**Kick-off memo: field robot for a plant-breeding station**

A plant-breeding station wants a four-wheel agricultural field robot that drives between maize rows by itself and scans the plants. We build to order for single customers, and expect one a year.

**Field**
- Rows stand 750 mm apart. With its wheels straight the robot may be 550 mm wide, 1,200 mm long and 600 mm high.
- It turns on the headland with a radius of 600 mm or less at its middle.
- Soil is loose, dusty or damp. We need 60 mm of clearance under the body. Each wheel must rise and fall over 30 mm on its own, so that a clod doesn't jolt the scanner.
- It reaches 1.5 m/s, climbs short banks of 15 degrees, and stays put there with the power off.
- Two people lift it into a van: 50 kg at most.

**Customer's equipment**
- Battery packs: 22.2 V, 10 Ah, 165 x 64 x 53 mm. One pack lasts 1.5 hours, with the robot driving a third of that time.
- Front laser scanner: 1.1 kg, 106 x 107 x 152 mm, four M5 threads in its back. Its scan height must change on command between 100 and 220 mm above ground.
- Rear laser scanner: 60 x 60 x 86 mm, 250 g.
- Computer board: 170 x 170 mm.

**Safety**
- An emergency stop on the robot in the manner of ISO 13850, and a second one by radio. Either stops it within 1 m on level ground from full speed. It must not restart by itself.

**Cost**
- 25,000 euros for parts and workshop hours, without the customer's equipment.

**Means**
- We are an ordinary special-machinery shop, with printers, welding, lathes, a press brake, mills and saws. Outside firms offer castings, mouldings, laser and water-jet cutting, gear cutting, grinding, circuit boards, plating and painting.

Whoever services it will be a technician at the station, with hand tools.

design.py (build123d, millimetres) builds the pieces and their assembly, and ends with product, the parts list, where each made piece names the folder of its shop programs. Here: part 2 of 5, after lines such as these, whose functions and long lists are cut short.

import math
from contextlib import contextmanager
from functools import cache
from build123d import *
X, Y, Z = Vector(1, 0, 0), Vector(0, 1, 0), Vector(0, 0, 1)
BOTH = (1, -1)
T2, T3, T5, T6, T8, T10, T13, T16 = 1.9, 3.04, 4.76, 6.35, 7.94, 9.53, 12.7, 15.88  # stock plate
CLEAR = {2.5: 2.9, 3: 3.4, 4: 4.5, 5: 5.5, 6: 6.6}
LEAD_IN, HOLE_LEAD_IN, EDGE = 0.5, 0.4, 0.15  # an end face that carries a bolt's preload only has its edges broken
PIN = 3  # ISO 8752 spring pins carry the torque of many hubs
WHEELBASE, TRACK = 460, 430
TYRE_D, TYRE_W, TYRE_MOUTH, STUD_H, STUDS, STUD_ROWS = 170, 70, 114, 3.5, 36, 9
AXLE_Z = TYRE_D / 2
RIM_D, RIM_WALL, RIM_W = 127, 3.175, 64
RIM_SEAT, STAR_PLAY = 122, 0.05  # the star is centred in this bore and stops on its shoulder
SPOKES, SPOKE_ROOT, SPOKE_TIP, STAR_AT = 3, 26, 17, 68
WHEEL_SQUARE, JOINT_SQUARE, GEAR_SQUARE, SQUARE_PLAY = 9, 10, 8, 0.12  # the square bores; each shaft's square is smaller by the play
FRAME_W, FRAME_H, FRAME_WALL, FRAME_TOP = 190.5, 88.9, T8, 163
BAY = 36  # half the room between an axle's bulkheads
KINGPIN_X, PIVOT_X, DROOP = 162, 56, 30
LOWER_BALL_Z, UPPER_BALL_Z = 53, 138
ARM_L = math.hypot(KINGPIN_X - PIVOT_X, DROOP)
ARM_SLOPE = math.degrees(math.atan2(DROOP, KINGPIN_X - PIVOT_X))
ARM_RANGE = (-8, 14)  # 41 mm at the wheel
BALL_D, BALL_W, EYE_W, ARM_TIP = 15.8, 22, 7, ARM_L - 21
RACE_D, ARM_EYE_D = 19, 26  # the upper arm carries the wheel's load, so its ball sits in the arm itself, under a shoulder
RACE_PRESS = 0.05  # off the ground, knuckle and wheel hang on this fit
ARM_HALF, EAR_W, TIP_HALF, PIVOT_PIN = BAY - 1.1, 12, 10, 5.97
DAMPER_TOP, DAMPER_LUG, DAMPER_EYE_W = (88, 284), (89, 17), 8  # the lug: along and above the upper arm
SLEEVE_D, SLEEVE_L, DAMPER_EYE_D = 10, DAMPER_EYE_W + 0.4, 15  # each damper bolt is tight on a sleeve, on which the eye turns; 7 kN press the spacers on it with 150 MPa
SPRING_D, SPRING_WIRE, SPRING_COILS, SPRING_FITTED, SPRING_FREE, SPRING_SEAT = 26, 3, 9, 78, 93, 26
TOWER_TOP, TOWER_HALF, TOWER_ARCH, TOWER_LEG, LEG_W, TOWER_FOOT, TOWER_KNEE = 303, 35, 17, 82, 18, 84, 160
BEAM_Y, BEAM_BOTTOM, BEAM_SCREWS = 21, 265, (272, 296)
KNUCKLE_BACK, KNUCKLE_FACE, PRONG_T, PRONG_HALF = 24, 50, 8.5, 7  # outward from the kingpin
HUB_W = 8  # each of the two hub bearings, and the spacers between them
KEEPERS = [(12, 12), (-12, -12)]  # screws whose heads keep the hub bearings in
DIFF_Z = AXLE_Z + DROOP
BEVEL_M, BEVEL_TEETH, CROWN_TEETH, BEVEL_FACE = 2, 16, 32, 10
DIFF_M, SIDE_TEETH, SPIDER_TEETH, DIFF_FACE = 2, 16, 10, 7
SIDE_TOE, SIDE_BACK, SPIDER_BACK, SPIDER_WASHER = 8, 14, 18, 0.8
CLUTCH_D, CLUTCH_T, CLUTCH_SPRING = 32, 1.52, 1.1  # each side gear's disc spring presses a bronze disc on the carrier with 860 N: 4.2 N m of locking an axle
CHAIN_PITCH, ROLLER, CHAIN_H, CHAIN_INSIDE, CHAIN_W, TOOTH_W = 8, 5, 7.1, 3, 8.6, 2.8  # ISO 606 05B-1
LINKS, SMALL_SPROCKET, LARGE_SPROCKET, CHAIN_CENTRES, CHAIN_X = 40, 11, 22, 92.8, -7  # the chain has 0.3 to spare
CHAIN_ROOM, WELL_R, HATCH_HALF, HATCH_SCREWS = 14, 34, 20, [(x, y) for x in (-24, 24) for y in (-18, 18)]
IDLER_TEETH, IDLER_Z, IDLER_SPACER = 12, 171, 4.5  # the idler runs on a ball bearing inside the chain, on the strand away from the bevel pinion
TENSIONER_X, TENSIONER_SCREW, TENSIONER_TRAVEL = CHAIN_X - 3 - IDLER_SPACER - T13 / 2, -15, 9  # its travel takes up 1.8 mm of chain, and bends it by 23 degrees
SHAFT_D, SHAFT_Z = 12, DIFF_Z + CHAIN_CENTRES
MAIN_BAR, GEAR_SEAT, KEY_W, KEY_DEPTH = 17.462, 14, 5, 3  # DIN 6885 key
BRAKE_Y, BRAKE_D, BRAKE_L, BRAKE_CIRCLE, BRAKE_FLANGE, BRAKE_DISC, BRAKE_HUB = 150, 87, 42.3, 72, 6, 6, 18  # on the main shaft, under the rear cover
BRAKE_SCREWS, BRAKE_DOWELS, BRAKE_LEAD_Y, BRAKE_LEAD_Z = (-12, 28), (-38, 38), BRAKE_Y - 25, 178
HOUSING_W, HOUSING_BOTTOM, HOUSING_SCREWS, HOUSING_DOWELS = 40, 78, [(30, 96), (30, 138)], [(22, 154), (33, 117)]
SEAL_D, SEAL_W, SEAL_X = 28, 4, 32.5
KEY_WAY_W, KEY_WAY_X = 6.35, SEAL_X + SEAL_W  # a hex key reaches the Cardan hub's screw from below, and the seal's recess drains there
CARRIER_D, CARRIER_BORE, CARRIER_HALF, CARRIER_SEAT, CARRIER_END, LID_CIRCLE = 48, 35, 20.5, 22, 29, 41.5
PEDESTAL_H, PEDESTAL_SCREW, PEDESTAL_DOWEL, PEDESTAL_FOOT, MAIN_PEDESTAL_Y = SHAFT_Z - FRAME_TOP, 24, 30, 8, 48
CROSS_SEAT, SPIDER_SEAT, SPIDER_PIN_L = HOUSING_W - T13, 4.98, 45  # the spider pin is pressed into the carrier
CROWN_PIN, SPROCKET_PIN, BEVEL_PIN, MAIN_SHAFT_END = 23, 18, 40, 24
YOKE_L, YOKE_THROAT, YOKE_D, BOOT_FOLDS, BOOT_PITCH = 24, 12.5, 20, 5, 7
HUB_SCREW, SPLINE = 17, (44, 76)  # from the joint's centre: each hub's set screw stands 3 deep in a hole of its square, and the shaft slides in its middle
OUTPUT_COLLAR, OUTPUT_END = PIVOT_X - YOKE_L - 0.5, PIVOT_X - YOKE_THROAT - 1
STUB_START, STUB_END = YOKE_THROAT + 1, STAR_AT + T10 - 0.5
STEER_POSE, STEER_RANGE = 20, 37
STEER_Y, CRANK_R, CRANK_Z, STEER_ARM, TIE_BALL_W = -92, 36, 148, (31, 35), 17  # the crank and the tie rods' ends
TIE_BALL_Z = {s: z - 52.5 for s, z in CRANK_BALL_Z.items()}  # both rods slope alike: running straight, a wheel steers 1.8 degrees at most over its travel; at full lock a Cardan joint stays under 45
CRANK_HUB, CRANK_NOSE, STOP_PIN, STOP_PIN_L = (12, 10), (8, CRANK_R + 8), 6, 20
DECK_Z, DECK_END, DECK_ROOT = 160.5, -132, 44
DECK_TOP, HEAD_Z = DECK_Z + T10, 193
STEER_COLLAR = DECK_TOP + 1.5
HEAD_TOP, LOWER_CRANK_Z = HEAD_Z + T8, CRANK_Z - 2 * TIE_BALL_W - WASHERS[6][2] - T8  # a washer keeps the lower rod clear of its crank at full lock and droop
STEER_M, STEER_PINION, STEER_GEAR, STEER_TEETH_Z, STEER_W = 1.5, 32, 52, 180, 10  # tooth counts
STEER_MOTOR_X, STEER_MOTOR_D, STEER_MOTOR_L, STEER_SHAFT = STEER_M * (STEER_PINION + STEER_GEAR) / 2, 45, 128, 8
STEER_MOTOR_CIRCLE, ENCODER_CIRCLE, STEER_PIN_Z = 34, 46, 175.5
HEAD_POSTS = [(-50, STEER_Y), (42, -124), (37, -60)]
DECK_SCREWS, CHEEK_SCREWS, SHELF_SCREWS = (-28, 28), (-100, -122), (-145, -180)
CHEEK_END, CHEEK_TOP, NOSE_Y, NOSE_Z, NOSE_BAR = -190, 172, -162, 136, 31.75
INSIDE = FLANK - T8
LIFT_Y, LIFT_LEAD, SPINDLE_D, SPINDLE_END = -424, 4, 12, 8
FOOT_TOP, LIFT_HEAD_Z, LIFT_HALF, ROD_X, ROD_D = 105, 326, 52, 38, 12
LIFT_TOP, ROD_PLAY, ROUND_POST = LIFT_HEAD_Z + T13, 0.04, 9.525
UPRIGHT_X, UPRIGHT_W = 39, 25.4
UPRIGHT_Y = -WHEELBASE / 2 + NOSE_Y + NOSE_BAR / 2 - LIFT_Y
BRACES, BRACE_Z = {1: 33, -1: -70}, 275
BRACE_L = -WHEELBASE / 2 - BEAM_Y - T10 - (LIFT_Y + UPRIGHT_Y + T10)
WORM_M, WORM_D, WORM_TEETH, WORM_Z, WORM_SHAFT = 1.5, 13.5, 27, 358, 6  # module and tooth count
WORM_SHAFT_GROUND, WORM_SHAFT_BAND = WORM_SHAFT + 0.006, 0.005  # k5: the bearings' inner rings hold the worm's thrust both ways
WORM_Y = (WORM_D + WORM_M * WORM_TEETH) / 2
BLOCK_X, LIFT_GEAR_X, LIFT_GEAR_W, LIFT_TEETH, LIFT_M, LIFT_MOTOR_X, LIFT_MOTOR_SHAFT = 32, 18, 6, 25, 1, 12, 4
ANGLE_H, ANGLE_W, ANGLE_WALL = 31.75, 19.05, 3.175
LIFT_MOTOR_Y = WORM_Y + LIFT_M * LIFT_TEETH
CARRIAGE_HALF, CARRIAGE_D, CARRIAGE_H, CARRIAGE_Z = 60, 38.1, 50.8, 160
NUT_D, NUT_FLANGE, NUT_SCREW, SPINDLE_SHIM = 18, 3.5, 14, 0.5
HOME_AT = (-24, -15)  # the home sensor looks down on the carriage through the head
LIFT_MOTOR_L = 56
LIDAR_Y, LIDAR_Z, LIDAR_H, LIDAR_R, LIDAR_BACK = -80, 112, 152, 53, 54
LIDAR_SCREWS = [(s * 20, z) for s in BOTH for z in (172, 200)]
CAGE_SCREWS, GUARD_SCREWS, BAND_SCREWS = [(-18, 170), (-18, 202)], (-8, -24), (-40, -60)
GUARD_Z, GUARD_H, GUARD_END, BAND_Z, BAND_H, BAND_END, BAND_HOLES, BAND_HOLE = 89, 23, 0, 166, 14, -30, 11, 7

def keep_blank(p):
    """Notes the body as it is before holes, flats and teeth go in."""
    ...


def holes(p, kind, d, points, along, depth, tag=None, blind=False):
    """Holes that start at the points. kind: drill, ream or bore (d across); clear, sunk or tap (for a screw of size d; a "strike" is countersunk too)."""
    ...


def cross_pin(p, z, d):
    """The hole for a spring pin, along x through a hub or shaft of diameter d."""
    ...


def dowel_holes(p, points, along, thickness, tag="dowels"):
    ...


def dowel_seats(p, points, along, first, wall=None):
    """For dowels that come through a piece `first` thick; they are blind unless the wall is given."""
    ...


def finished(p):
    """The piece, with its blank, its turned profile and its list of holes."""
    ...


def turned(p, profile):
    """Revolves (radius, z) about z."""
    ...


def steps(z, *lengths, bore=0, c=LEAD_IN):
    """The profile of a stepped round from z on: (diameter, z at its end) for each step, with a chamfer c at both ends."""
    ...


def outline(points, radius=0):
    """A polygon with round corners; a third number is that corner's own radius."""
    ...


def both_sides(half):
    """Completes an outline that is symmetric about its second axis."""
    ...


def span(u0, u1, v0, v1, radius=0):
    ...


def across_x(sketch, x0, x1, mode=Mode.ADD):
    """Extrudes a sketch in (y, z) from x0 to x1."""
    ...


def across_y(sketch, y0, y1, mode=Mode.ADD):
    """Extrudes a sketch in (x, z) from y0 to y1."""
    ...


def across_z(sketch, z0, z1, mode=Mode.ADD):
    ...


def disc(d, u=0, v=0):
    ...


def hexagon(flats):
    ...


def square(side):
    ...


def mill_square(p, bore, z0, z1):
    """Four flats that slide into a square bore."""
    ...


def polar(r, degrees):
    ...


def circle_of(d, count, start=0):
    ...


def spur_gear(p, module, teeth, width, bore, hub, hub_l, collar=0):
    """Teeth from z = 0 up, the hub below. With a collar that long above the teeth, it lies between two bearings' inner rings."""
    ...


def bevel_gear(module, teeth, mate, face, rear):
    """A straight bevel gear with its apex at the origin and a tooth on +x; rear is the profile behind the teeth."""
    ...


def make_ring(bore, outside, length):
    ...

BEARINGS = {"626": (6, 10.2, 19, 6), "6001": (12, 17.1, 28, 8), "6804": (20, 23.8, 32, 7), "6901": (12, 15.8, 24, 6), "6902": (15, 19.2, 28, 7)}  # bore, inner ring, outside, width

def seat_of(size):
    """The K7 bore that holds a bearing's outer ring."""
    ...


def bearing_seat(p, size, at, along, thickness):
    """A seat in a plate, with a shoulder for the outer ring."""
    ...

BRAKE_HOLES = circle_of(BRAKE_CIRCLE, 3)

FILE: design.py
def make_brake_body():
    """Flange, armature and coil, as they stand with the brake released; the flange lies on z = 0 and the lead leaves toward -x."""
    with BuildPart() as p:
        across_z(disc(BRAKE_D), 0, BRAKE_FLANGE - 0.1)
        across_z(disc(BRAKE_D), BRAKE_FLANGE + BRAKE_DISC + 0.1, BRAKE_L)
        chamfer(p.edges().group_by(Axis.Z)[-1], 0.9)
        for x, y in BRAKE_HOLES:
            across_z(disc(8, x, y), 0, BRAKE_L - 1)
        across_z(disc(25), 0, BRAKE_L, Mode.SUBTRACT)
        holes(p, "clear", 4, [(x, y, BRAKE_L) for x, y in BRAKE_HOLES], -Z, BRAKE_L, "bracket")
    return finished(p)


def make_brake_rotor():
    with BuildPart() as p:
        across_z(disc(62), BRAKE_FLANGE, BRAKE_FLANGE + BRAKE_DISC)
        across_z(disc(24), BRAKE_FLANGE, BRAKE_FLANGE + BRAKE_HUB)
        across_z(disc(GEAR_SEAT) + span(0, GEAR_SEAT / 2 + 2.3, -KEY_W / 2, KEY_W / 2), 0, BRAKE_L, Mode.SUBTRACT)
    return p.part


def make_brake_bracket():
    """Its foot and the brake's face are milled in one set-up, square within 0.03 over the disc."""
    r = BRAKE_D / 2
    with BuildPart() as p:
        across_y(outline(both_sides([(r, FRAME_TOP), (r, SHAFT_Z + r, r - 0.1)])) - disc(25, 0, SHAFT_Z), 0, T10)
        holes(p, "tap", 4, [(x, 0, SHAFT_Z + z) for x, z in BRAKE_HOLES], Y, T10)
        holes(p, "tap", 5, [(x, T10 / 2, FRAME_TOP) for x in BRAKE_SCREWS], Z, 10, blind=True)
        dowel_seats(p, [(x, T10 / 2, FRAME_TOP) for x in BRAKE_DOWELS], Z, FRAME_WALL)
    return finished(p)


def make_cross_shaft():
    with BuildPart() as p:
        turned(p, steps(-CROSS_SEAT - 7, (SHAFT_D, CROSS_SEAT + 7)))
        for z in (-SPROCKET_PIN, CROWN_PIN):
            cross_pin(p, z, SHAFT_D)
    return finished(p)


def make_pedestal():
    """The shaft runs along z, and the bearing goes in at z = 0; the foot is toward -y."""
    foot = PEDESTAL_FOOT - PEDESTAL_H
    with BuildPart() as p:
        across_z(outline(both_sides([(PEDESTAL_DOWEL + 3, -PEDESTAL_H), (PEDESTAL_DOWEL + 3, foot), (16, foot, 3.4), (16, 16, 15.9)])), 0, T13)
        across_z(disc(20), 0, T13, Mode.SUBTRACT)
        holes(p, "bore", seat_of("6901"), [(0, 0, 0)], Z, BEARINGS["6901"][3])
        holes(p, "clear", 5, [(s * PEDESTAL_SCREW, foot, T13 / 2) for s in BOTH], -Y, PEDESTAL_FOOT, "foot")
        dowel_holes(p, [(s * PEDESTAL_DOWEL, foot, T13 / 2) for s in BOTH], -Y, PEDESTAL_FOOT)
    return finished(p)


def make_bevel_pinion():
    with BuildPart() as p:
        bevel_gear(BEVEL_M, BEVEL_TEETH, CROWN_TEETH, BEVEL_FACE, [(10, MAIN_PEDESTAL_Y - 1), (7.75, MAIN_PEDESTAL_Y - 1), (7.75, MAIN_PEDESTAL_Y)])
        across_z(disc(SHAFT_D), 0, MAIN_PEDESTAL_Y, Mode.SUBTRACT)
        cross_pin(p, BEVEL_PIN, 20)
    return finished(p)


def make_crown_wheel():
    with BuildPart() as p:
        bevel_gear(BEVEL_M, CROWN_TEETH, BEVEL_TEETH, BEVEL_FACE, [(29, 20), (10, 20), (10, CROSS_SEAT - 1), (7.75, CROSS_SEAT - 1), (7.75, CROSS_SEAT)])
        across_z(disc(SHAFT_D), 0, CROSS_SEAT, Mode.SUBTRACT)
        holes(p, "drill", PIN, [(*polar(10, 180 / CROWN_TEETH), CROWN_PIN)], -Vector(polar(1, 180 / CROWN_TEETH)), 20, "pin")
    return finished(p)


def pitch_radius(teeth):
    return CHAIN_PITCH / 2 / math.sin(math.pi / teeth)


def sprocket_rim(teeth):
    """The diameter of a sprocket's blank."""
    return round(2 * pitch_radius(teeth) + 3, 1)


def sprocket_teeth(teeth, first_gap):
    """Cuts the gaps about z = CHAIN_X; first_gap is the angle of a roller's seat."""
    r, seat = pitch_radius(teeth), ROLLER / 2 + 0.06
    flank = 62 - 45 / teeth  # half the angle that a seat spans
    x, y = r - seat * math.cos(math.radians(flank)), seat * math.sin(math.radians(flank))
    out = Vector(x, y) + Vector(polar(6, 90 - flank))
    gap = disc(2 * seat, r) + outline([(x, -y), (out.X, -out.Y), (out.X, out.Y), (x, y)])
    for k in range(teeth):
        across_z(Rot(0, 0, first_gap + 360 * k / teeth) * gap, CHAIN_X - TOOTH_W / 2, CHAIN_X + TOOTH_W / 2, Mode.SUBTRACT)


def make_small_sprocket():
    with BuildPart() as p:
        turned(p, steps(-CROSS_SEAT, (15.5, 1 - CROSS_SEAT), (19, CHAIN_X - TOOTH_W / 2), (sprocket_rim(SMALL_SPROCKET), CHAIN_X + TOOTH_W / 2), (19, CHAIN_X + 4), bore=SHAFT_D))
        sprocket_teeth(SMALL_SPROCKET, 90)
        cross_pin(p, -SPROCKET_PIN, 19)
    return finished(p)


CHAIN_LEAN = math.asin((pitch_radius(LARGE_SPROCKET) - pitch_radius(SMALL_SPROCKET)) / CHAIN_CENTRES)
IDLER_Y = (pitch_radius(LARGE_SPROCKET) - pitch_radius(IDLER_TEETH) - (IDLER_Z - DIFF_Z) * math.sin(CHAIN_LEAN)) / math.cos(CHAIN_LEAN)  # as it stands in a new chain


def make_chain_idler():
    """Its bearing goes in from below, up to a shoulder."""
    half, seat, hub, rim = BEARINGS["626"][3] / 2, seat_of("626") / 2, 11.5, sprocket_rim(IDLER_TEETH) / 2
    low, high, c = -half - LEAD_IN, 10, HOLE_LEAD_IN
    outside = [(hub - c, low), (hub, low + c), (hub, -TOOTH_W / 2), (rim, -TOOTH_W / 2), (rim, TOOTH_W / 2), (hub, TOOTH_W / 2), (hub, high - c), (hub - c, high)]
    inside = [(7.5 + c, high), (7.5, high - c), (7.5, half), (seat, half), (seat, low + c), (seat + c, low)]
    with BuildPart() as p:
        turned(p, [(r, CHAIN_X + z) for r, z in outside + inside])
        sprocket_teeth(IDLER_TEETH, 0)
    return finished(p)


def make_chain_tensioner():
    """It stands on z = 0, and slides toward +y along the pedestal's foot."""
    with BuildSketch() as slot:
        with Locations((0, TENSIONER_SCREW - TENSIONER_TRAVEL / 2)):
            SlotCenterToCenter(TENSIONER_TRAVEL, CLEAR[5], rotation=90)
    with BuildPart() as p:
        across_z(span(-T13 / 2, T13 / 2, TENSIONER_SCREW - TENSIONER_TRAVEL - 5, IDLER_Y + 8) - slot.sketch, 0, T16)
        holes(p, "tap", 6, [(T13 / 2, IDLER_Y, IDLER_Z - FRAME_TOP)], -X, T13)
    return finished(p)


def chain_roller(k):
    """The kth roller from the bottom, about the large sprocket; the small one lies on +y."""
    wrap, top = LARGE_SPROCKET * (0.25 + CHAIN_LEAN / math.tau), LINKS / 2 - SMALL_SPROCKET * (0.25 - CHAIN_LEAN / math.tau)
    if k <= wrap:
        return Vector(polar(pitch_radius(LARGE_SPROCKET), 360 * k / LARGE_SPROCKET - 90))
    if k >= top:
        return Vector(polar(pitch_radius(SMALL_SPROCKET), 90 - 360 * (LINKS / 2 - k) / SMALL_SPROCKET)) + Y * CHAIN_CENTRES
    return chain_roller(wrap) + (chain_roller(top) - chain_roller(wrap)) * ((k - wrap) / (top - wrap))


def make_roller_chain():
    # Its links are drawn as one solid
    rollers = both_sides([(round(v.X, 6), v.Y) for v in map(chain_roller, range(LINKS // 2 + 1))])
    with BuildSketch() as plates:
        for a, b in zip(rollers, rollers[1:] + rollers[:1]):
            with Locations(Pos((Vector(a) + Vector(b)) / 2) * Rot(0, 0, math.degrees(math.atan2(b[1] - a[1], b[0] - a[0])))):
                Rectangle(CHAIN_PITCH, CHAIN_H - 2)
        with Locations(rollers):
            Circle(CHAIN_H / 2)
    with BuildSketch() as pins:
        with Locations(rollers):
            Circle(ROLLER / 2)
    with BuildPart() as p:
        across_z(pins.sketch, CHAIN_X - CHAIN_INSIDE / 2, CHAIN_X + CHAIN_INSIDE / 2)
        for s in BOTH:
            across_z(plates.sketch, *sorted((CHAIN_X + s * CHAIN_INSIDE / 2, CHAIN_X + s * CHAIN_W / 2)))
    return p.part


def make_chain_hatch():
    with BuildPart() as p:
        across_z(span(-30, 30, -24, 24, 4), -T2, 0)
        holes(p, "clear", 3, [(x, y, -T2) for x, y in HATCH_SCREWS], Z, T2, "housing")
        holes(p, "drill", 3, [(0, s * 16, -T2) for s in BOTH], Z, T2)  # drains
    return finished(p)


# Limited-slip differential, greased and sealed

def make_differential_housing():
    """One half, with the joint face on x = 0 and the origin on the axle."""
    top, low = FRAME_TOP - DIFF_Z, HOUSING_BOTTOM - DIFF_Z
    with BuildPart() as p:
        across_x(outline(both_sides([(BAY, top), (BAY, low, 10)])), 0, HOUSING_W)
        across_x(disc(2 * WELL_R) + span(-WELL_R, WELL_R, 0, top) + span(-HATCH_HALF, HATCH_HALF, low, 0), 0, CHAIN_ROOM, Mode.SUBTRACT)  # the chain comes down here, and is closed through the hatch
        across_x(disc(CARRIER_D + 6), 0, CARRIER_SEAT - 0.5, Mode.SUBTRACT)
        across_x(disc(26), 0, HOUSING_W, Mode.SUBTRACT)
        across_x(span(-KEY_WAY_W / 2, KEY_WAY_W / 2, low, 0), KEY_WAY_X, HOUSING_W, Mode.SUBTRACT)
        holes(p, "bore", SEAL_D, [(HOUSING_W, 0, 0)], -X, HOUSING_W - SEAL_X)
        holes(p, "bore", seat_of("6804"), [(CARRIER_SEAT - 0.5, 0, 0)], X, BEARINGS["6804"][3] + 0.5)
        holes(p, "tap", 3, [(x, y, low) for x, y in HATCH_SCREWS if x > 0], Z, 7, blind=True)
        holes(p, "tap", 5, [(HOUSING_W - T13 / 2, s * PEDESTAL_SCREW, top) for s in BOTH], -Z, 10, blind=True)
        holes(p, "tap", 5, [(-TENSIONER_X, s * TENSIONER_SCREW, top) for s in BOTH], -Z, 10, blind=True)
        dowel_seats(p, [(HOUSING_W - T13 / 2, s * PEDESTAL_DOWEL, top) for s in BOTH], -Z, PEDESTAL_FOOT)
        for s in BOTH:
            holes(p, "tap", 5, [(x, s * BAY, z - DIFF_Z) for x, z in HOUSING_SCREWS], -s * Y, 12, blind=True)
            dowel_seats(p, [(x, s * BAY, z - DIFF_Z) for x, z in HOUSING_DOWELS], -s * Y, T10)
    return finished(p)


JOURNAL = [(7, -CARRIER_END + LEAD_IN), (7 + LEAD_IN, -CARRIER_END), (10 - LEAD_IN, -CARRIER_END), (10, -CARRIER_END + LEAD_IN), (10, -CARRIER_SEAT), (11.7, -CARRIER_SEAT), (11.7, -CARRIER_HALF)]
CUP_FLOOR, CUP_RIM, SPIDER_FLAT, POCKET_FLOOR = SIDE_BACK + CLUTCH_SPRING + CLUTCH_T, 17.6, SPIDER_BACK + SPIDER_WASHER + 0.1, -12.5
GEAR_SQUARE_END = CUP_FLOOR + 0.3
LID_HOLES = [polar(LID_CIRCLE / 2, a) for a in (60, 120, 240, 300)]

def make_carrier_cup():
    """The large sprocket's teeth stand on its outside; inside, each spider has a flat seat."""
    r, bore, rim = CARRIER_D / 2, CARRIER_BORE / 2, sprocket_rim(LARGE_SPROCKET) / 2
    teeth = [(r, CHAIN_X - TOOTH_W / 2), (rim, CHAIN_X - TOOTH_W / 2), (rim, CHAIN_X + TOOTH_W / 2), (r, CHAIN_X + TOOTH_W / 2)]
    with BuildPart() as p:
        turned(p, [*JOURNAL, (r - LEAD_IN, -CARRIER_HALF), (r, LEAD_IN - CARRIER_HALF), *teeth, (r, CUP_RIM), (bore + LEAD_IN, CUP_RIM), (bore, CUP_RIM - LEAD_IN), (bore, -CUP_FLOOR), (7, -CUP_FLOOR)])
        sprocket_teeth(LARGE_SPROCKET, -90)
        across_z(span(-SPIDER_FLAT, SPIDER_FLAT, -12.4, 12.4, 3.4), POCKET_FLOOR, CUP_RIM, Mode.SUBTRACT)
        holes(p, "ream", SPIDER_SEAT, [(r, 0, 0)], -X, CARRIER_D)
        holes(p, "tap", 3, [(x, y, CUP_RIM) for x, y in LID_HOLES], -Z, 8, blind=True)
    return finished(p)


def make_carrier_lid():
    r, spigot = CARRIER_D / 2 + 1.1, CARRIER_BORE / 2 - 0.02
    with BuildPart() as p:
        turned(p, [*JOURNAL, (r - LEAD_IN, -CARRIER_HALF), (r, LEAD_IN - CARRIER_HALF), (r, -CUP_RIM), (spigot, -CUP_RIM), (spigot, -CUP_FLOOR - 0.3), (spigot - 0.3, -CUP_FLOOR), (7, -CUP_FLOOR)])
        holes(p, "sunk", 3, [(x, y, -CARRIER_HALF) for x, y in LID_HOLES], Z, CARRIER_HALF - CUP_RIM, "cup")
    return finished(p)


def make_side_gear():
    with BuildPart() as p:
        bevel_gear(DIFF_M, SIDE_TEETH, SPIDER_TEETH, DIFF_FACE, [(10, SIDE_BACK)])
        across_z(disc(12.4), 0, SIDE_TOE, Mode.SUBTRACT)
        across_z(square(GEAR_SQUARE), 0, SIDE_BACK, Mode.SUBTRACT)
    return p.part


def make_spider_gear():
    with BuildPart() as p:
        bevel_gear(DIFF_M, SPIDER_TEETH, SIDE_TEETH, DIFF_FACE, [(7.5, SPIDER_BACK)])
        across_z(disc(5.06), 0, SPIDER_BACK, Mode.SUBTRACT)
    return p.part


def make_clutch_disc():
    with BuildPart() as p:
        across_z(disc(CLUTCH_D) - square(GEAR_SQUARE + 0.1), 0, CLUTCH_T)
    return finished(p)


def make_clutch_spring():
    """As fitted: its free height is 1.6."""
    t = 0.9
    with BuildPart() as p:
        turned(p, [(6.1, 0), (12.5, CLUTCH_SPRING - t), (12.5, CLUTCH_SPRING), (6.1, t)])
    return p.part


def make_shaft_seal():
    """Its lip runs on the Cardan hub."""
    r = SEAL_D / 2
    with BuildPart() as p:
        turned(p, [(r, 0), (r, SEAL_W), (YOKE_D / 2 + 0.8, SEAL_W), (YOKE_D / 2, 1), (YOKE_D / 2 + 0.6, 0.4), (YOKE_D / 2 + 1.6, 3), (r - 1, 3), (r - 1, 0)])
    return p.part


def hub_screw_seat(p, z, way):
    """The hole in a square's flat that takes the tip of the Cardan hub's set screw."""
    holes(p, "drill", 3.2, [way * (JOINT_SQUARE - SQUARE_PLAY) / 2 + Z * z], -way, 2.7, blind=True)


def make_output_shaft():
    """The side gear's screw draws the disc spring down to its fitted height, between the gear and this shaft's collar."""
    with BuildPart() as p:
        turned(p, steps(SIDE_TOE, (11, GEAR_SQUARE_END), (11.96, CARRIER_END + 1), (19, OUTPUT_COLLAR), (13, OUTPUT_END)))
        mill_square(p, GEAR_SQUARE, SIDE_TOE, GEAR_SQUARE_END)
        mill_square(p, JOINT_SQUARE, OUTPUT_COLLAR, OUTPUT_END)
        holes(p, "tap", 4, [(0, 0, SIDE_TOE)], Z, 9, blind=True)
        hub_screw_seat(p, PIVOT_X - HUB_SCREW, X)
    return finished(p)


# Half shaft: a bought double Cardan shaft. Each fork's pin lies along x

def fork(z, way):
    """A fork round the joint's centre at z, with its root toward way."""
    with BuildPart() as p:
        across_x(disc(9, 0, z) + outline([(-4.5, z), (4.5, z), (5, z + way * (YOKE_THROAT + 1)), (-5, z + way * (YOKE_THROAT + 1))]), -YOKE_D / 2, YOKE_D / 2)
        across_z(disc(YOKE_D - 0.4), z - 20, z + 20, Mode.INTERSECT)
        across_z(span(-6.5, 6.5, -9, 9), z - 20, z + 20, Mode.SUBTRACT)
        across_x(disc(5.06, 0, z), -YOKE_D, YOKE_D, Mode.SUBTRACT)
    return p.part


def make_cardan_hub():
    prongs = fork(0, 1)
    with BuildPart() as p:
        across_z(disc(YOKE_D), YOKE_THROAT, YOKE_L)
        across_z(square(JOINT_SQUARE), YOKE_THROAT + 0.8, YOKE_L, Mode.SUBTRACT)
        add(prongs)
        for way, tag in ((-X, "inner"), (Y, "outer")):  # each end uses the hole that a key reaches
            holes(p, "tap", 3, [way * YOKE_D / 2 + Z * HUB_SCREW], -way, (YOKE_D - JOINT_SQUARE) / 2, tag)
    return finished(p)


def make_cardan_cross():
    with BuildPart() as p:
        Box(12.9, 6, 6)
        Box(6, 12.9, 6)
        across_x(disc(5), -9.5, 9.5)
        across_y(disc(5), -9.5, 9.5)
    return p.part


def make_cardan_shaft():
    prongs = fork(0, 1)
    with BuildPart() as p:
        turned(p, steps(YOKE_THROAT, (YOKE_D, YOKE_L), (14, SPLINE[0])))
        across_z(hexagon(9), *SPLINE)  # the spline is drawn as a hexagon
        add(prongs)
    return p.part


def make_cardan_sleeve():
    """It slides on the shaft's spline, under the boot."""
    prongs, start = fork(ARM_L, -1), (ARM_L - BOOT_FOLDS * BOOT_PITCH) / 2
    with BuildPart() as p:
        turned(p, steps(start, (14, ARM_L - YOKE_L), (YOKE_D, ARM_L - YOKE_THROAT)))
        for k in range(BOOT_FOLDS):
            z = start + k * BOOT_PITCH
            turned(p, [(0, z), (7.5, z), (YOKE_D / 2, z + 0.4 * BOOT_PITCH), (YOKE_D / 2, z + 0.6 * BOOT_PITCH), (7.5, z + BOOT_PITCH), (0, z + BOOT_PITCH)])
        across_z(disc(14.1), start, SPLINE[0] + 4, Mode.SUBTRACT)
        across_z(hexagon(9.06), start, SPLINE[1] + 4, Mode.SUBTRACT)
        add(prongs)
    return p.part


# Suspension

def wishbone(p, t, tip):
    """The pivot runs along y, the ball lies at ARM_L on x."""
    ear = ARM_HALF - EAR_W
    plan = outline([(-7, ARM_HALF), (-7, ear), (13, ear, 6), (13, -ear, 6), (-7, -ear), (-7, -ARM_HALF), (22, -ARM_HALF, 14), (ARM_TIP - 14, -TIP_HALF, 14), *tip, (ARM_TIP - 14, TIP_HALF, 14), (22, ARM_HALF, 14)])
    across_z(plan - outline([(22, 25.5), (22, -25.5), (71, 0)], 5), -t / 2, t / 2)


def pivot_hole(p):
    holes(p, "ream", 8, [(0, ARM_HALF, 0)], -Y, 2 * ARM_HALF)


def make_lower_arm():
    """It is only a link; its rod end sets the camber."""
    with BuildPart() as p:
        wishbone(p, T16, [(ARM_TIP, -TIP_HALF), (ARM_TIP, TIP_HALF)])
        pivot_hole(p)
        holes(p, "tap", 8, [(ARM_TIP, 0, 0)], -X, 17, blind=True)
    return finished(p)


def make_upper_arm():
    """The wheel's 650 N at the bump stop bend its eye with 27 MPa, and press the race on the shoulder with 12."""
    (s, h), gap, r = DAMPER_LUG, SLEEVE_L / 2, ARM_EYE_D / 2
    eye = [(ARM_L - r, TIP_HALF, 6), (ARM_L - 5, r, 6), (ARM_L + r, r, r - 0.1)]
    with BuildPart() as p:
        wishbone(p, T13, [(x, -y, radius) for x, y, radius in eye] + eye[::-1])
        across_z(span(ARM_L - r - 1, ARM_L + r, -r, r), -T13 / 2, -EYE_W / 2, Mode.SUBTRACT)  # room for the knuckle at full droop
        across_z(disc(RACE_D - 2, ARM_L), -T13 / 2, T13 / 2, Mode.SUBTRACT)
        for side in BOTH:  # the damper's fork
            across_z(span(s - 8, s + 6.5, *sorted((side * gap, side * TIP_HALF))), T13 / 2, h + 6.5)
        pivot_hole(p)
        holes(p, "bore", RACE_D - RACE_PRESS, [(ARM_L, 0, -EYE_W / 2)], Z, EYE_W)
        holes(p, "clear", 6, [(s, -TIP_HALF, h)], Y, TIP_HALF - gap, "damper")
        holes(p, "tap", 6, [(s, TIP_HALF, h)], -Y, TIP_HALF - gap)
    return finished(p)


def make_pivot_pin():
    with BuildPart() as p:
        turned(p, steps(-BAY - T10, (PIVOT_PIN, BAY + T10)))
    return finished(p)


def make_joint_ball(width):
    """The ball of a high-misalignment rod end, with its bore along z."""
    with BuildPart() as p:
        Sphere(BALL_D / 2)
        Cylinder(4.5, width)
        Cylinder(3, width, mode=Mode.SUBTRACT)
    return p.part


def make_arm_rod_end():
    with BuildPart() as p:
        Cylinder(11, EYE_W)
        across_x(disc(7), -14, -9)
        across_x(disc(8), -36, -14)
        Sphere(BALL_D / 2 + 0.04, mode=Mode.SUBTRACT)
    return p.part


def make_upper_race():
    with BuildPart() as p:
        Cylinder(RACE_D / 2, EYE_W)
        chamfer(p.edges().filter_by(GeomType.CIRCLE), 0.2)
        Sphere(BALL_D / 2 + 0.04, mode=Mode.SUBTRACT)
    return p.part


TIE_SHANK, TIE_THREAD = 30, 14


def make_tie_rod_end():
    with BuildPart() as p:
        Cylinder(10, EYE_W)
        across_x(disc(7), -14, -8)
        across_x(disc(10), -TIE_SHANK, -13)
        across_x(hexagon(11), -TIE_SHANK, 5 - TIE_SHANK)
        Sphere(BALL_D / 2 + 0.04, mode=Mode.SUBTRACT)
        across_x(disc(6), -TIE_SHANK, TIE_THREAD - TIE_SHANK, Mode.SUBTRACT)
    return p.part


TIE_ROD, TIE_ROD_D, TIE_ROD_THREAD = 165, 6.35, 20


def make_tie_rod():
    """Plain between its threaded ends."""
    with BuildPart() as p:
        r, run = TIE_ROD_D / 2, TIE_ROD_THREAD + 2
        end = [(0, 0), (3 - LEAD_IN, 0), (3, LEAD_IN), (3, run), (r, run + r - 3)]
        turned(p, [(x, z - TIE_ROD) for x, z in end] + [(x, -z) for x, z in end[::-1]])
    return finished(p)


def knuckle(hand):
    """The origin is the Cardan joint's centre, x the wheel's axis, and the steering arm lies toward -y * hand. The left one's tie rod lies on that arm, the right one's under it."""
    lower, upper = LOWER_BALL_Z - AXLE_Z + BALL_W / 2, UPPER_BALL_Z - AXLE_Z - BALL_W / 2
    tie = TIE_BALL_Z[hand] - AXLE_Z + (-TIE_BALL_W / 2 if hand > 0 else TIE_BALL_W / 2 + PRONG_T)
    arm, h = -hand * STEER_ARM[1], PRONG_HALF
    under = [(-STEER_ARM[1] + h, tie - PRONG_T, 6), (-15, lower, 6)] if hand > 0 else [(-21, tie - PRONG_T, 3.5), (-21, lower, 8)]
    plan = [(h, upper), (-h, upper), (-h, 23, 6), (-21, 19, 8), (-21, tie, 3.5), (-STEER_ARM[1] - h, tie), (-STEER_ARM[1] - h, tie - PRONG_T), *under, (21, lower, 14), (21, 19, 8), (h, 23, 6)]
    with BuildPart() as p:
        across_x(outline([(hand * y, *rest) for y, *rest in plan]), KNUCKLE_BACK, KNUCKLE_FACE)
        for z in (lower, upper - PRONG_T):
            across_x(span(-h, h, z, z + PRONG_T), -h, KNUCKLE_BACK)
        across_x(disc(24), KNUCKLE_BACK, KNUCKLE_FACE, Mode.SUBTRACT)
        holes(p, "bore", seat_of("6001"), [(KNUCKLE_FACE, 0, 0)], -X, 3 * HUB_W)
        holes(p, "tap", 6, [(0, 0, lower)], Z, PRONG_T)
        holes(p, "tap", 6, [(0, 0, upper), (STEER_ARM[0], arm, tie)], -Z, PRONG_T)
        holes(p, "tap", 4, [(KNUCKLE_FACE, hand * y, z) for y, z in KEEPERS], -X, 8, "keepers", blind=True)
    return finished(p)


def make_left_knuckle():
    return knuckle(1)


def make_right_knuckle():
    return knuckle(-1)


def make_stub_axle():
    with BuildPart() as p:
        turned(p, steps(STUB_START, (13, YOKE_L), (16, KNUCKLE_FACE - 3 * HUB_W), (SHAFT_D, STUB_END)))
        mill_square(p, JOINT_SQUARE, STUB_START, YOKE_L)
        mill_square(p, WHEEL_SQUARE, STAR_AT - 1, STUB_END)
        holes(p, "tap", 5, [(0, 0, STUB_END)], -Z, 13, blind=True)
        hub_screw_seat(p, HUB_SCREW, Y)
    return finished(p)


def make_hub_ring():
    with BuildPart() as p:
        turned(p, steps(0, (27.9, HUB_W), bore=24))
    return finished(p)


def make_hub_sleeve():
    with BuildPart() as p:
        turned(p, steps(0, (17, HUB_W), bore=12.1))
    return finished(p)


def make_wheel_spacer():
    with BuildPart() as p:
        turned(p, steps(KNUCKLE_FACE, (17, STAR_AT), bore=12.1))
    return finished(p)


def make_wheel_star():
    reach = RIM_SEAT / 2 - STAR_PLAY
    crotch = SPOKE_ROOT / 2 / math.tan(math.pi / SPOKES)
    spoke = [(crotch, -SPOKE_ROOT / 2, 8), (reach + 2, -SPOKE_TIP / 2, 0), (reach + 2, SPOKE_TIP / 2, 0)]
    with BuildPart() as p:
        across_z(outline([(*polar(math.hypot(x, y), math.degrees(math.atan2(y, x)) + 360 * k / SPOKES), r) for k in range(SPOKES) for x, y, r in spoke]) & disc(2 * reach + 2), 0, T10)
        keep_blank(p)
        across_z(disc(2 * reach), 0, T10, Mode.INTERSECT)
        for x, y in circle_of(2 * reach, SPOKES):
            holes(p, "tap", 3, [(x, y, T10 / 2)], -Vector(x, y).normalized(), 11, blind=True)
        holes(p, "drill", WHEEL_SQUARE, [(0, 0, T10)], -Z, T10)
        across_z(square(WHEEL_SQUARE), 0, T10, Mode.SUBTRACT)
    return finished(p)


RIM_START = (TRACK - TYRE_W) / 2 - KINGPIN_X + 2


def make_rim_barrel():
    with BuildPart() as p:
        across_z(disc(RIM_D) - disc(RIM_D - 2 * RIM_WALL), RIM_START, RIM_START + RIM_W)
        across_z(disc(RIM_SEAT), STAR_AT, RIM_START + RIM_W, Mode.SUBTRACT)
        for x, y in circle_of(RIM_D, SPOKES):
            holes(p, "sunk", 3, [(x, y, STAR_AT + T10 / 2)], -Vector(x, y).normalized(), RIM_WALL + 0.5, "star")
    return finished(p)


def make_tyre():
    """A fifth-scale pin tyre with its foam insert, about z = 0; the lip outside covers the barrel's edge."""
    r, half, bead = TYRE_D / 2 - STUD_H, TYRE_W / 2, RIM_D / 2 + 0.02
    lip = RIM_START + RIM_W - (TRACK / 2 - KINGPIN_X)
    crown = lambda z: r - max(abs(z) - half + 12, 0) ** 2 / 22
    rows = [(k - (STUD_ROWS - 1) / 2) * (TYRE_W - 8) / (STUD_ROWS - 1) for k in range(STUD_ROWS)]
    pin = Solid.make_loft([Wire.make_polygon([(x, y, z) for x, y in circle_of(d, 4)]) for d, z in ((7, -1.6), (4, STUD_H))], ruled=True)
    with BuildPart() as p:
        revolve(Plane.XZ * outline([(bead, 2 - half), (bead + 4, -half), (r, -half, 11), (r, half, 11), (TYRE_MOUTH / 2, half), (TYRE_MOUTH / 2, lip), (bead, lip)]), Axis.Z)
        add([Plane((*polar(crown(z), a), z), x_dir=(*polar(1, a + 90), 0), z_dir=(*polar(1, a), 0.4 * (abs(z) > half - 6) * math.copysign(1, z))) * pin
             for k, z in enumerate(rows) for a in [360 * (n + k % 2 / 2) / STUDS for n in range(STUDS)]])
    return p.part


def damper_foot(angle=0):
    """(x, z) of the damper's lower eye when the arm is lifted by that angle."""
    x, z = polar(math.hypot(*DAMPER_LUG), math.degrees(math.atan2(DAMPER_LUG[1], DAMPER_LUG[0])) - ARM_SLOPE + angle)
    return PIVOT_X + x, UPPER_BALL_Z + DROOP + z


DAMPER_L, DAMPER_LONG, DAMPER_SHORT = [math.dist(DAMPER_TOP, damper_foot(a)) for a in (0, *ARM_RANGE)]
PISTON = (50, 55)  # below the upper eye
COLLAR_D, COLLAR_H = 19, 7
BUFFER_H, BUFFER_BORE = 12, 8  # the bump rubber on the rod is met 8 mm of wheel travel before the end, and takes 650 N at the wheel before the shoulder inside it meets the body
BODY_END = -round(SPRING_SEAT + SPRING_FITTED - DAMPER_L + DAMPER_SHORT - BUFFER_H / 2)


def make_damper_body():
    """The upper eye is the origin, with its bolt along y; the piston's travel ends the wheel's droop."""
    with BuildPart() as p:
        turned(p, [(0, BODY_END), (7.5, BODY_END), (8.5, BODY_END + 1), (8.5, -30), (COLLAR_D / 2, -30), (COLLAR_D / 2, -10), (4, -7), (0, -7)])
        across_y(disc(DAMPER_EYE_D) + span(-4, 4, -8, 0), -DAMPER_EYE_W / 2, DAMPER_EYE_W / 2)
        across_y(disc(SLEEVE_D + 0.06), -9, 9, Mode.SUBTRACT)
        across_z(disc(13.06), -PISTON[1] - DAMPER_LONG + DAMPER_L, -PISTON[0] + DAMPER_L - DAMPER_SHORT + 2, Mode.SUBTRACT)
        across_z(disc(5.06), BODY_END, -PISTON[0], Mode.SUBTRACT)
    return p.part


def make_damper_rod():
    seat, shoulder = -SPRING_SEAT - SPRING_FITTED, BODY_END - DAMPER_L + DAMPER_SHORT
    with BuildPart() as p:
        turned(p, [(0, 7 - DAMPER_L), (4, 7 - DAMPER_L), (4, 13 - DAMPER_L), (5.5, seat - 9), (SPRING_D / 2 + 0.5, seat - 3), (SPRING_D / 2 + 0.5, seat), (BUFFER_BORE / 2, seat), (BUFFER_BORE / 2, shoulder), (2.5, shoulder), (2.5, -PISTON[1]), (6.5, -PISTON[1]), (6.5, -PISTON[0]), (0, -PISTON[0])])
        across_y(disc(DAMPER_EYE_D, 0, -DAMPER_L) + span(-4, 4, -DAMPER_L, 8 - DAMPER_L), -DAMPER_EYE_W / 2, DAMPER_EYE_W / 2)
        across_y(disc(SLEEVE_D + 0.06, 0, -DAMPER_L), -9, 9, Mode.SUBTRACT)
    return p.part


def make_bump_rubber():
    with BuildPart() as p:
        turned(p, steps(0, (15, BUFFER_H), bore=BUFFER_BORE))
    return p.part


def make_damper_spring():
    return make_ring(SPRING_D - 2 * SPRING_WIRE, SPRING_D, SPRING_FITTED)


def make_damper_spacer():
    with BuildPart() as p:
        turned(p, steps(SLEEVE_L / 2, (12, BEAM_Y), bore=6.2, c=EDGE))
    return finished(p)


# Steering

def stop_pin(s):
    """Where a pin touches the upper crank's flank at full lock."""
    hub, nose = Vector(CRANK_HUB), Vector(CRANK_NOSE)
    x, y, _ = ((hub + nose) / 2 + (nose - hub).normalized().cross(Z) * STOP_PIN / 2).rotate(Axis.Z, -STEER_RANGE)
    return s * x, STEER_Y + y


def make_steering_deck():
    wide = -TOWER_LEG + LEG_W / 2
    with BuildPart() as p:
        across_z(outline(both_sides([(DECK_ROOT, -BAY, 2), (DECK_ROOT, wide + 12, 8), (DECK_ROOT + 16, wide, 8), (INSIDE, wide), (INSIDE, DECK_END)])), 0, T10)
        bearing_seat(p, "6902", (0, STEER_Y, T10), -Z, T10)
        holes(p, "ream", STOP_PIN - 0.02, [(*stop_pin(s), T10) for s in BOTH], -Z, T10, "stops")
        holes(p, "clear", 5, [(x, -BAY - T10 / 2, T10) for x in DECK_SCREWS], -Z, T10, "bulkhead")
        holes(p, "tap", 5, [(x, y, T10) for x, y in HEAD_POSTS], -Z, T10)
        for s in BOTH:
            holes(p, "tap", 5, [(s * INSIDE, y, T10 / 2) for y in CHEEK_SCREWS], -s * X, 10, blind=True)
    return finished(p)


def make_steering_head():
    with BuildPart() as p:
        across_z(outline([(-58, STEER_Y + 9), (-58, STEER_Y - 9), (-18, STEER_Y - 30), (42, STEER_Y - 40), (STEER_MOTOR_X + 24, STEER_Y - 22), (STEER_MOTOR_X + 24, STEER_Y + 22), (37, STEER_Y + 40), (-18, STEER_Y + 30)], 8), 0, T8)
        bearing_seat(p, "6901", (0, STEER_Y, 0), Z, T8)
        holes(p, "ream", 22, [(STEER_MOTOR_X, STEER_Y, T8)], -Z, T8)
        holes(p, "clear", 5, [(x, y, T8) for x, y in HEAD_POSTS], -Z, T8, "posts")
        holes(p, "sunk", 4, [(STEER_MOTOR_X + x, STEER_Y + y, 0) for x, y in circle_of(STEER_MOTOR_CIRCLE, 4, 45)], Z, T8, "motor")
        holes(p, "tap", 3, [(x, STEER_Y + y, T8) for x, y in circle_of(ENCODER_CIRCLE, 2)], -Z, T8)
    return finished(p)


def make_head_post():
    with BuildPart() as p:
        turned(p, steps(0, (11, HEAD_Z - DECK_TOP), bore=CLEAR[5]))
    return finished(p)


def make_steering_shaft():
    with BuildPart() as p:
        turned(p, steps(LOWER_CRANK_Z, (SHAFT_D, CRANK_Z + T10), (BEARINGS["6902"][0], DECK_TOP), (MAIN_BAR, STEER_COLLAR), (SHAFT_D, HEAD_TOP), (6, HEAD_TOP + 14)))
        for z in (LOWER_CRANK_Z + T8 / 2, CRANK_Z + T10 / 2, STEER_PIN_Z):
            cross_pin(p, z, SHAFT_D)
    return finished(p)


def crank(thickness, kind):
    with BuildPart() as p:
        across_z(outline(both_sides([(12, -12, 11), (*CRANK_HUB, 20), (*CRANK_NOSE, 7)])), 0, thickness)
        holes(p, "ream", SHAFT_D, [(0, 0, thickness)], -Z, thickness)
        holes(p, kind, 6, [(0, CRANK_R, 0)], Z, thickness, "rods")
        cross_pin(p, thickness / 2, 24)
    return finished(p)


def make_upper_crank():
    return crank(T10, "tap")


def make_lower_crank():
    return crank(T8, "clear")


def make_steering_gear():
    with BuildPart() as p:
        spur_gear(p, STEER_M, STEER_GEAR, STEER_W, SHAFT_D, 20, STEER_TEETH_Z - STEER_COLLAR, collar=HEAD_Z - STEER_TEETH_Z - STEER_W - 0.1)
        cross_pin(p, STEER_PIN_Z - STEER_TEETH_Z, 20)
    return finished(p)


def make_steering_pinion():
    with BuildPart() as p:
        spur_gear(p, STEER_M, STEER_PINION, STEER_W, STEER_SHAFT, 20, 8.5)
        cross_pin(p, STEER_PIN_Z - STEER_TEETH_Z, 20)
    return finished(p)


def make_steering_motor():
    """Gearhead, motor and controller stand on z = 0."""
    r = STEER_MOTOR_D / 2
    with BuildPart() as p:
        turned(p, [(0, -2), (10.98, -2), (10.98, 0), (r, 0), (r, 30), (r - 0.6, 30), (r - 0.6, 31), (r, 31), (r, 62), (r - 1.5, 62), (r - 1.5, 78), (r, 78), (r, STEER_MOTOR_L - 9), (r - 1, STEER_MOTOR_L - 9), (r - 1, STEER_MOTOR_L - 1), (r - 2, STEER_MOTOR_L), (0, STEER_MOTOR_L)])
        across_y(disc(12, 0, STEER_MOTOR_L - 18), 0, r + 4)  # cable gland
        across_z(disc(STEER_SHAFT + 0.08), -2, 20, Mode.SUBTRACT)
        holes(p, "tap", 4, [(x, y, 0) for x, y in circle_of(STEER_MOTOR_CIRCLE, 4, 45)], Z, 9, blind=True)
    return finished(p)


def make_steering_motor_shaft():
    with BuildPart() as p:
        turned(p, steps(-29.5, (STEER_SHAFT - 0.01, 19.9)))
        cross_pin(p, STEER_PIN_Z - HEAD_TOP, STEER_SHAFT)
    return finished(p)


def make_encoder_body():
    """A hollow-shaft encoder on its spring tether."""
    with BuildPart() as p:
        turned(p, [(8, 10), (18, 10), (18, 50), (17, 52), (7, 52), (7, 66), (0, 66), (0, 24), (5.04, 24), (5.04, 10)])
        for s in BOTH:
            across_y(outline([(s * x, z) for x, z in ((17, 11), (17, 0), (27, 0), (27, 1), (18, 1), (18, 11))]), -4, 4)
        holes(p, "clear", 3, [(x, y, 1) for x, y in circle_of(ENCODER_CIRCLE, 2)], -Z, 1, "tether")
    return finished(p)


def make_encoder_rotor():
    with BuildPart() as p:
        turned(p, [(3, 2), (8, 2), (8, 9.5), (5, 9.5), (5, 23.9), (0, 23.9), (0, 15), (3, 15)])
        holes(p, "tap", 3, [(0, -8, 6)], Y, 6, "set")
    return finished(p)


# Lidar lift; its origin lies on the floor under the lead screw

def lift_plate_holes(p, z, along):
    holes(p, "ream", SPINDLE_END + 2, [(0, 0, z)], along, T13)
    holes(p, "clear", 5, [(s * ROD_X, 0, z) for s in BOTH], along, T13, "rods")
    holes(p, "sunk", 4, [(s * UPRIGHT_X + x, UPRIGHT_Y + T10 / 2, z) for s in BOTH for x in (-7, 7)], along, T13, "uprights")


def make_lift_foot():
    with BuildPart() as p:
        across_z(span(-LIFT_HALF, LIFT_HALF, -14, UPRIGHT_Y + T10 + 2, 3) - span(-22, 22, 16, 42, 5), -T13, 0)
        lift_plate_holes(p, -T13, Z)
    return finished(p)


ANGLE_SCREWS = [(LIFT_MOTOR_X + 10, LIFT_MOTOR_Y + y) for y in (-7, 7)]
BLOCK_SCREWS = (-8, 8)


def make_lift_head():
    with BuildPart() as p:
        across_z(span(-LIFT_HALF, LIFT_HALF, -22, LIFT_MOTOR_Y + 16, 3), 0, T13)
        lift_plate_holes(p, T13, -Z)
        holes(p, "clear", 4, [(s * (BLOCK_X + T10 / 2), WORM_Y + y, 0) for s in BOTH for y in BLOCK_SCREWS], Z, T13, "blocks")
        holes(p, "clear", 3, [(x, y, 0) for x, y in ANGLE_SCREWS], Z, T13, "angle")
        holes(p, "tap", 8, [(*HOME_AT, T13)], -Z, T13, "fine")
    return finished(p)


def lift_upright(side):
    """The right one has an ear for its brace."""
    half, brace = UPRIGHT_W / 2, BRACES[side] - side * UPRIGHT_X
    ear = [(-half, BRACE_Z + 16, 3), (brace - 14, BRACE_Z + 16, 3), (brace - 14, BRACE_Z - 34, 3), (-half, BRACE_Z - 34, 3)] if side < 0 else []
    with BuildPart() as p:
        across_y(outline([(-half, FOOT_TOP), (half, FOOT_TOP), (half, LIFT_HEAD_Z), (-half, LIFT_HEAD_Z), *ear]), 0, T10)
        holes(p, "clear", 5, [(0, T10, NOSE_Z + z) for z in (-8, 8)], -Y, T10, "nose")
        holes(p, "clear", 5, [(brace, 0, BRACE_Z)], Y, T10, "brace")
        if ear:
            holes(p, "drill", 12, [(brace, 0, BRACE_Z - 20)], Y, T10)
        for z, way in ((FOOT_TOP, Z), (LIFT_HEAD_Z, -Z)):
            holes(p, "tap", 4, [(x, T10 / 2, z) for x in (-7, 7)], way, 10, blind=True)
    return finished(p)


def make_left_upright():
    return lift_upright(1)


def make_right_upright():
    return lift_upright(-1)


def tapped_rod(d, length, m, depth):
    with BuildPart() as p:
        turned(p, steps(0, (d, length)))
        holes(p, "tap", m, [(0, 0, 0)], Z, depth, blind=True)
        holes(p, "tap", m, [(0, 0, length)], -Z, depth, blind=True)
    return finished(p)


def make_guide_rod():
    return tapped_rod(ROD_D - ROD_PLAY, LIFT_HEAD_Z - FOOT_TOP, 5, 14)


def make_lift_brace():
    return tapped_rod(ROUND_POST, BRACE_L, 5, 12)


def make_worm_block():
    """The worm's shaft runs along z; the foot is toward -y."""
    foot = LIFT_TOP - WORM_Z
    with BuildPart() as p:
        across_z(outline(both_sides([(14, foot), (14, 14, 13.9)])), -T10 / 2, T10 / 2)
        bearing_seat(p, "626", (0, 0, T10 / 2), -Z, T10)
        holes(p, "tap", 4, [(x, foot, 0) for x in BLOCK_SCREWS], Y, 8.4, blind=True)
    return finished(p)

def make_worm_shaft():
    with BuildPart() as p:
        turned(p, steps(-BLOCK_X - T10, (WORM_SHAFT_GROUND, BLOCK_X + T10)))
    return finished(p)


def twisted(points, z0, z1, lead):
    """A right-handed thread of that section, one turn to each face."""
    section = Face(Wire([Edge.make_spline([Vector(p) for p in points], periodic=True)]))
    turn = Solid.extrude_linear_with_rotation(section, (0, 0, 0), (0, 0, lead), 360)
    count = round((z1 - z0) / lead)
    flank = turn.faces().sort_by(Axis.Z)[1]
    return Solid(Shell([Pos(0, 0, z0) * section, *[Pos(0, 0, z0 + k * lead) * flank for k in range(count)], Pos(0, 0, z0 + count * lead) * section])).fix()


def make_worm():
    """A groove faces +x at z = 0."""
    lead = math.pi * WORM_M
    radius = lambda a: WORM_D / 2 + min(max((min(a, 360 - a) / 360 * lead - lead / 4 - 0.2) / math.tan(math.radians(20)), -1.25 * WORM_M), 0.95 * WORM_M)
    thread = twisted([polar(radius(a), a) for a in range(0, 360, 10)], -2 * lead, 2 * lead, lead)
    with BuildPart() as p:
        add(thread)
        across_z(disc(13), -2 * lead - 8, -2 * lead)
        across_z(disc(WORM_SHAFT), -20, 20, Mode.SUBTRACT)
        holes(p, "tap", 3, [(0, 6.5, -2 * lead - 4)], -Y, 4.5, "set")
    return finished(p)


def make_worm_wheel():
    """A tooth faces +x at z = 0."""
    pitch, half = WORM_M * WORM_TEETH / 2, 4
    skew = math.degrees(half * WORM_M / WORM_D / pitch)
    flank = [(pitch - 1.25 * WORM_M, 1.35), (pitch, 1.08), (pitch + 0.9 * WORM_M, 0.45)]
    rim = lambda turn, z: Wire.make_polygon([(*polar(r, turn + 360 * k / WORM_TEETH + way * math.degrees(w / r)), z) for k in range(WORM_TEETH) for way, order in ((-1, flank), (1, flank[::-1])) for r, w in order])
    with BuildPart() as p:
        add(Solid.make_loft([rim(-skew, -half), rim(skew, half)], ruled=True))
        across_z(disc(24), LIFT_TOP + 1.1 - WORM_Z, -half)
        across_z(disc(SPINDLE_END), -30, 30, Mode.SUBTRACT)
        cross_pin(p, -11, 24)
    return finished(p)


def make_spindle_cap():
    with BuildPart() as p:
        turned(p, steps(0, (16, 6), (22, 18), bore=SPINDLE_END))
        holes(p, "tap", 4, [(11, 0, 12)], -X, 9, "set")
    return finished(p)


SPINDLE_THREAD = [FOOT_TOP + 1 + SPINDLE_SHIM + turns * LIFT_LEAD for turns in (0, 54)]  # it runs out at the lower journal, where the nut goes on


def make_lead_screw():
    depth = 0.9
    thread = twisted([Vector(polar(SPINDLE_D / 2 - depth - 0.1, a)) + X * depth for a in range(0, 360, 30)], *SPINDLE_THREAD, LIFT_LEAD)
    with BuildPart() as p:
        add(thread)
        across_z(disc(SPINDLE_END - 0.04), FOOT_TOP - T13 + 1, SPINDLE_THREAD[0])
        across_z(disc(SPINDLE_END - 0.04), SPINDLE_THREAD[1], WORM_Z + 22)
        across_z(disc(SPINDLE_D), SPINDLE_THREAD[1], LIFT_HEAD_Z - 1.5)  # the collar lies under the upper bush
        cross_pin(p, WORM_Z - 11, SPINDLE_END)
    return finished(p)


def make_lead_nut():
    with BuildPart() as p:
        turned(p, steps(-NUT_FLANGE, (NUT_D - 0.04, 22)))
        across_z(span(-NUT_SCREW - 5, NUT_SCREW + 5, -11, 11, 8), -NUT_FLANGE, 0)
        across_z(disc(SPINDLE_D + 0.1), -NUT_FLANGE, 22, Mode.SUBTRACT)
        holes(p, "sunk", 3, [(s * NUT_SCREW, 0, -NUT_FLANGE) for s in BOTH], Z, NUT_FLANGE, "carriage")
    return finished(p)


def make_motor_angle():
    """Stands on z = 0 with its back on x = 0."""
    with BuildPart() as p:
        across_y(outline([(0, 0), (ANGLE_W, 0), (ANGLE_W, ANGLE_WALL), (ANGLE_WALL, ANGLE_WALL), (ANGLE_WALL, ANGLE_H), (0, ANGLE_H)]), -13, 13)
        holes(p, "drill", 12.1, [(0, 0, WORM_Z - LIFT_TOP)], X, ANGLE_WALL)
        holes(p, "clear", 2.5, [(ANGLE_WALL, y, WORM_Z - LIFT_TOP + z) for y, z in circle_of(17, 4, 45)], -X, ANGLE_WALL, "motor")
        holes(p, "tap", 3, [(x - LIFT_MOTOR_X, y - LIFT_MOTOR_Y, 0) for x, y in ANGLE_SCREWS], Z, ANGLE_WALL)
    return finished(p)


def make_lift_motor():
    with BuildPart() as p:
        turned(p, [(0, -LIFT_MOTOR_L), (10, -LIFT_MOTOR_L), (10.95, 1 - LIFT_MOTOR_L), (10.95, -18), (11, -18), (11, 0), (6, 0), (6, 2), (2.03, 2), (2.03, -8), (0, -8)])
        holes(p, "tap", 2.5, [(x, y, 0) for x, y in circle_of(17, 4, 45)], -Z, 4, blind=True)
    return finished(p)


def make_lift_motor_shaft():
    with BuildPart() as p:
        turned(p, steps(-7.9, (LIFT_MOTOR_SHAFT, 18)))
    return p.part


HOME_L = 30


def make_home_sensor():
    """Its face lies on z = 0 and looks down."""
    with BuildPart() as p:
        turned(p, steps(0, (8, HOME_L)))
    return p.part


def make_lift_pinion():
    with BuildPart() as p:
        spur_gear(p, LIFT_M, LIFT_TEETH, LIFT_GEAR_W, LIFT_MOTOR_SHAFT, 12, 6)
        holes(p, "tap", 3, [(0, -6, -3)], Y, 5, "set")
    return finished(p)


def make_lift_gear():
    hub = BLOCK_X - LIFT_GEAR_X - LIFT_GEAR_W - 0.5
    with BuildPart() as p:
        spur_gear(p, LIFT_M, LIFT_TEETH, LIFT_GEAR_W, WORM_SHAFT, 14, hub)
        holes(p, "tap", 3, [(0, -7, -hub / 2)], Y, 5, "set")
    return finished(p)


def make_carriage():
    front = LIDAR_Y + LIDAR_BACK
    with BuildPart() as p:
        across_x(span(front, front + CARRIAGE_D, CARRIAGE_Z, CARRIAGE_Z + CARRIAGE_H), -CARRIAGE_HALF, CARRIAGE_HALF)
        holes(p, "ream", ROD_D + 2, [(s * ROD_X, 0, CARRIAGE_Z) for s in BOTH], Z, CARRIAGE_H)
        holes(p, "ream", NUT_D, [(0, 0, CARRIAGE_Z)], Z, CARRIAGE_H)
        holes(p, "tap", 3, [(s * NUT_SCREW, 0, CARRIAGE_Z) for s in BOTH], Z, 8, blind=True)
        holes(p, "clear", 5, [(x, front + CARRIAGE_D, z) for x, z in LIDAR_SCREWS], -Y, CARRIAGE_D, "lidar")
        for s in BOTH:
            holes(p, "tap", 4, [(s * CARRIAGE_HALF, y, z) for y, z in CAGE_SCREWS], -s * X, 11, blind=True)
    return finished(p)


def make_cage_side():
    top, guard, band = CARRIAGE_Z + CARRIAGE_H, GUARD_Z + GUARD_H, BAND_Z + BAND_H
    with BuildPart() as p:
        across_x(outline([(GUARD_END, GUARD_Z), (GUARD_END, top), (-26, top), (-68, band), (-68, BAND_Z), (-26, BAND_Z), (-12, BAND_Z - 12), (-12, guard), (-32, guard), (-32, GUARD_Z)], 2)
                 - outline([(-27, band + 1), (-27, top - 10), (-54, band + 1)], 2), -T6 / 2, T6 / 2)
        holes(p, "clear", 4, [(T6 / 2, y, z) for y, z in CAGE_SCREWS], -X, T6, "carriage")
        holes(p, "clear", 3, [(T6 / 2, y, BAND_Z + BAND_H / 2) for y in BAND_SCREWS], -X, T6, "band")
        holes(p, "tap", 4, [(T6 / 2, y, GUARD_Z + GUARD_H / 2) for y in GUARD_SCREWS], -X, T6)
    return finished(p)


def hoop(radius, thickness, end):
    """A U about the origin, open toward +y."""
    u = lambda r: disc(2 * r) + span(-r, r, 0, r + end)
    return (u(radius + thickness) - u(radius)) & span(-2 * radius, 2 * radius, -2 * radius, end)


GUARD_R, BAND_R = CARRIAGE_HALF + T6, CARRIAGE_HALF - T3


def make_lidar_guard():
    with BuildPart() as p:
        across_z(hoop(GUARD_R, T5, GUARD_END - LIDAR_Y), 0, GUARD_H)
        for s in BOTH:
            holes(p, "clear", 4, [(s * (GUARD_R + T5), y - LIDAR_Y, GUARD_H / 2) for y in GUARD_SCREWS], -s * X, T5, "cage")
    return finished(p)


BAND_ANGLES = [180 * (k + 0.5) / BAND_HOLES for k in range(BAND_HOLES)]


def make_lidar_band():
    with BuildPart() as p:
        across_z(hoop(BAND_R, T3, BAND_END - LIDAR_Y), 0, BAND_H)
        for a in BAND_ANGLES:
            holes(p, "drill", BAND_HOLE, [(*polar(BAND_R + T3, -a), BAND_H / 2)], -Vector(polar(1, -a)), T3 + 1, "pattern")
        for s in BOTH:
            holes(p, "tap", 3, [(s * (BAND_R + T3), y - LIDAR_Y, BAND_H / 2) for y in BAND_SCREWS], -s * X, T3)
    return finished(p)


def lidar_plan(inset=0):
    r, back = LIDAR_R - inset, LIDAR_BACK - inset
    return disc(2 * r) + outline([(-r, 0), (r, 0), (r, back, 8 - inset), (-r, back, 8 - inset)])


LIDAR_WINDOW, LIDAR_BASE = 40, 136  # it hangs upside down: heights above its lowest point


def lidar_panel(play=0):
    half, foot, top = 16 - play, 72 + play, 104 - play
    return outline(both_sides([(half, foot, 2), (half, top, 9)]))


def make_lidar_housing():
    with BuildPart() as p:
        across_z(lidar_plan(), LIDAR_WINDOW + 6, LIDAR_BASE)
        across_z(disc(2 * LIDAR_R - 6), LIDAR_WINDOW, LIDAR_WINDOW + 6)
        across_y(lidar_panel(), -LIDAR_R, 3.5 - LIDAR_R, Mode.SUBTRACT)
        across_y(span(-6, 6, LIDAR_WINDOW, 71), -LIDAR_R, 2 - LIDAR_R, Mode.SUBTRACT)  # the sunk cover of the service socket
        holes(p, "tap", 5, [(x, LIDAR_BACK, z - LIDAR_Z) for x, z in LIDAR_SCREWS], -Y, 9, blind=True)
    return finished(p)
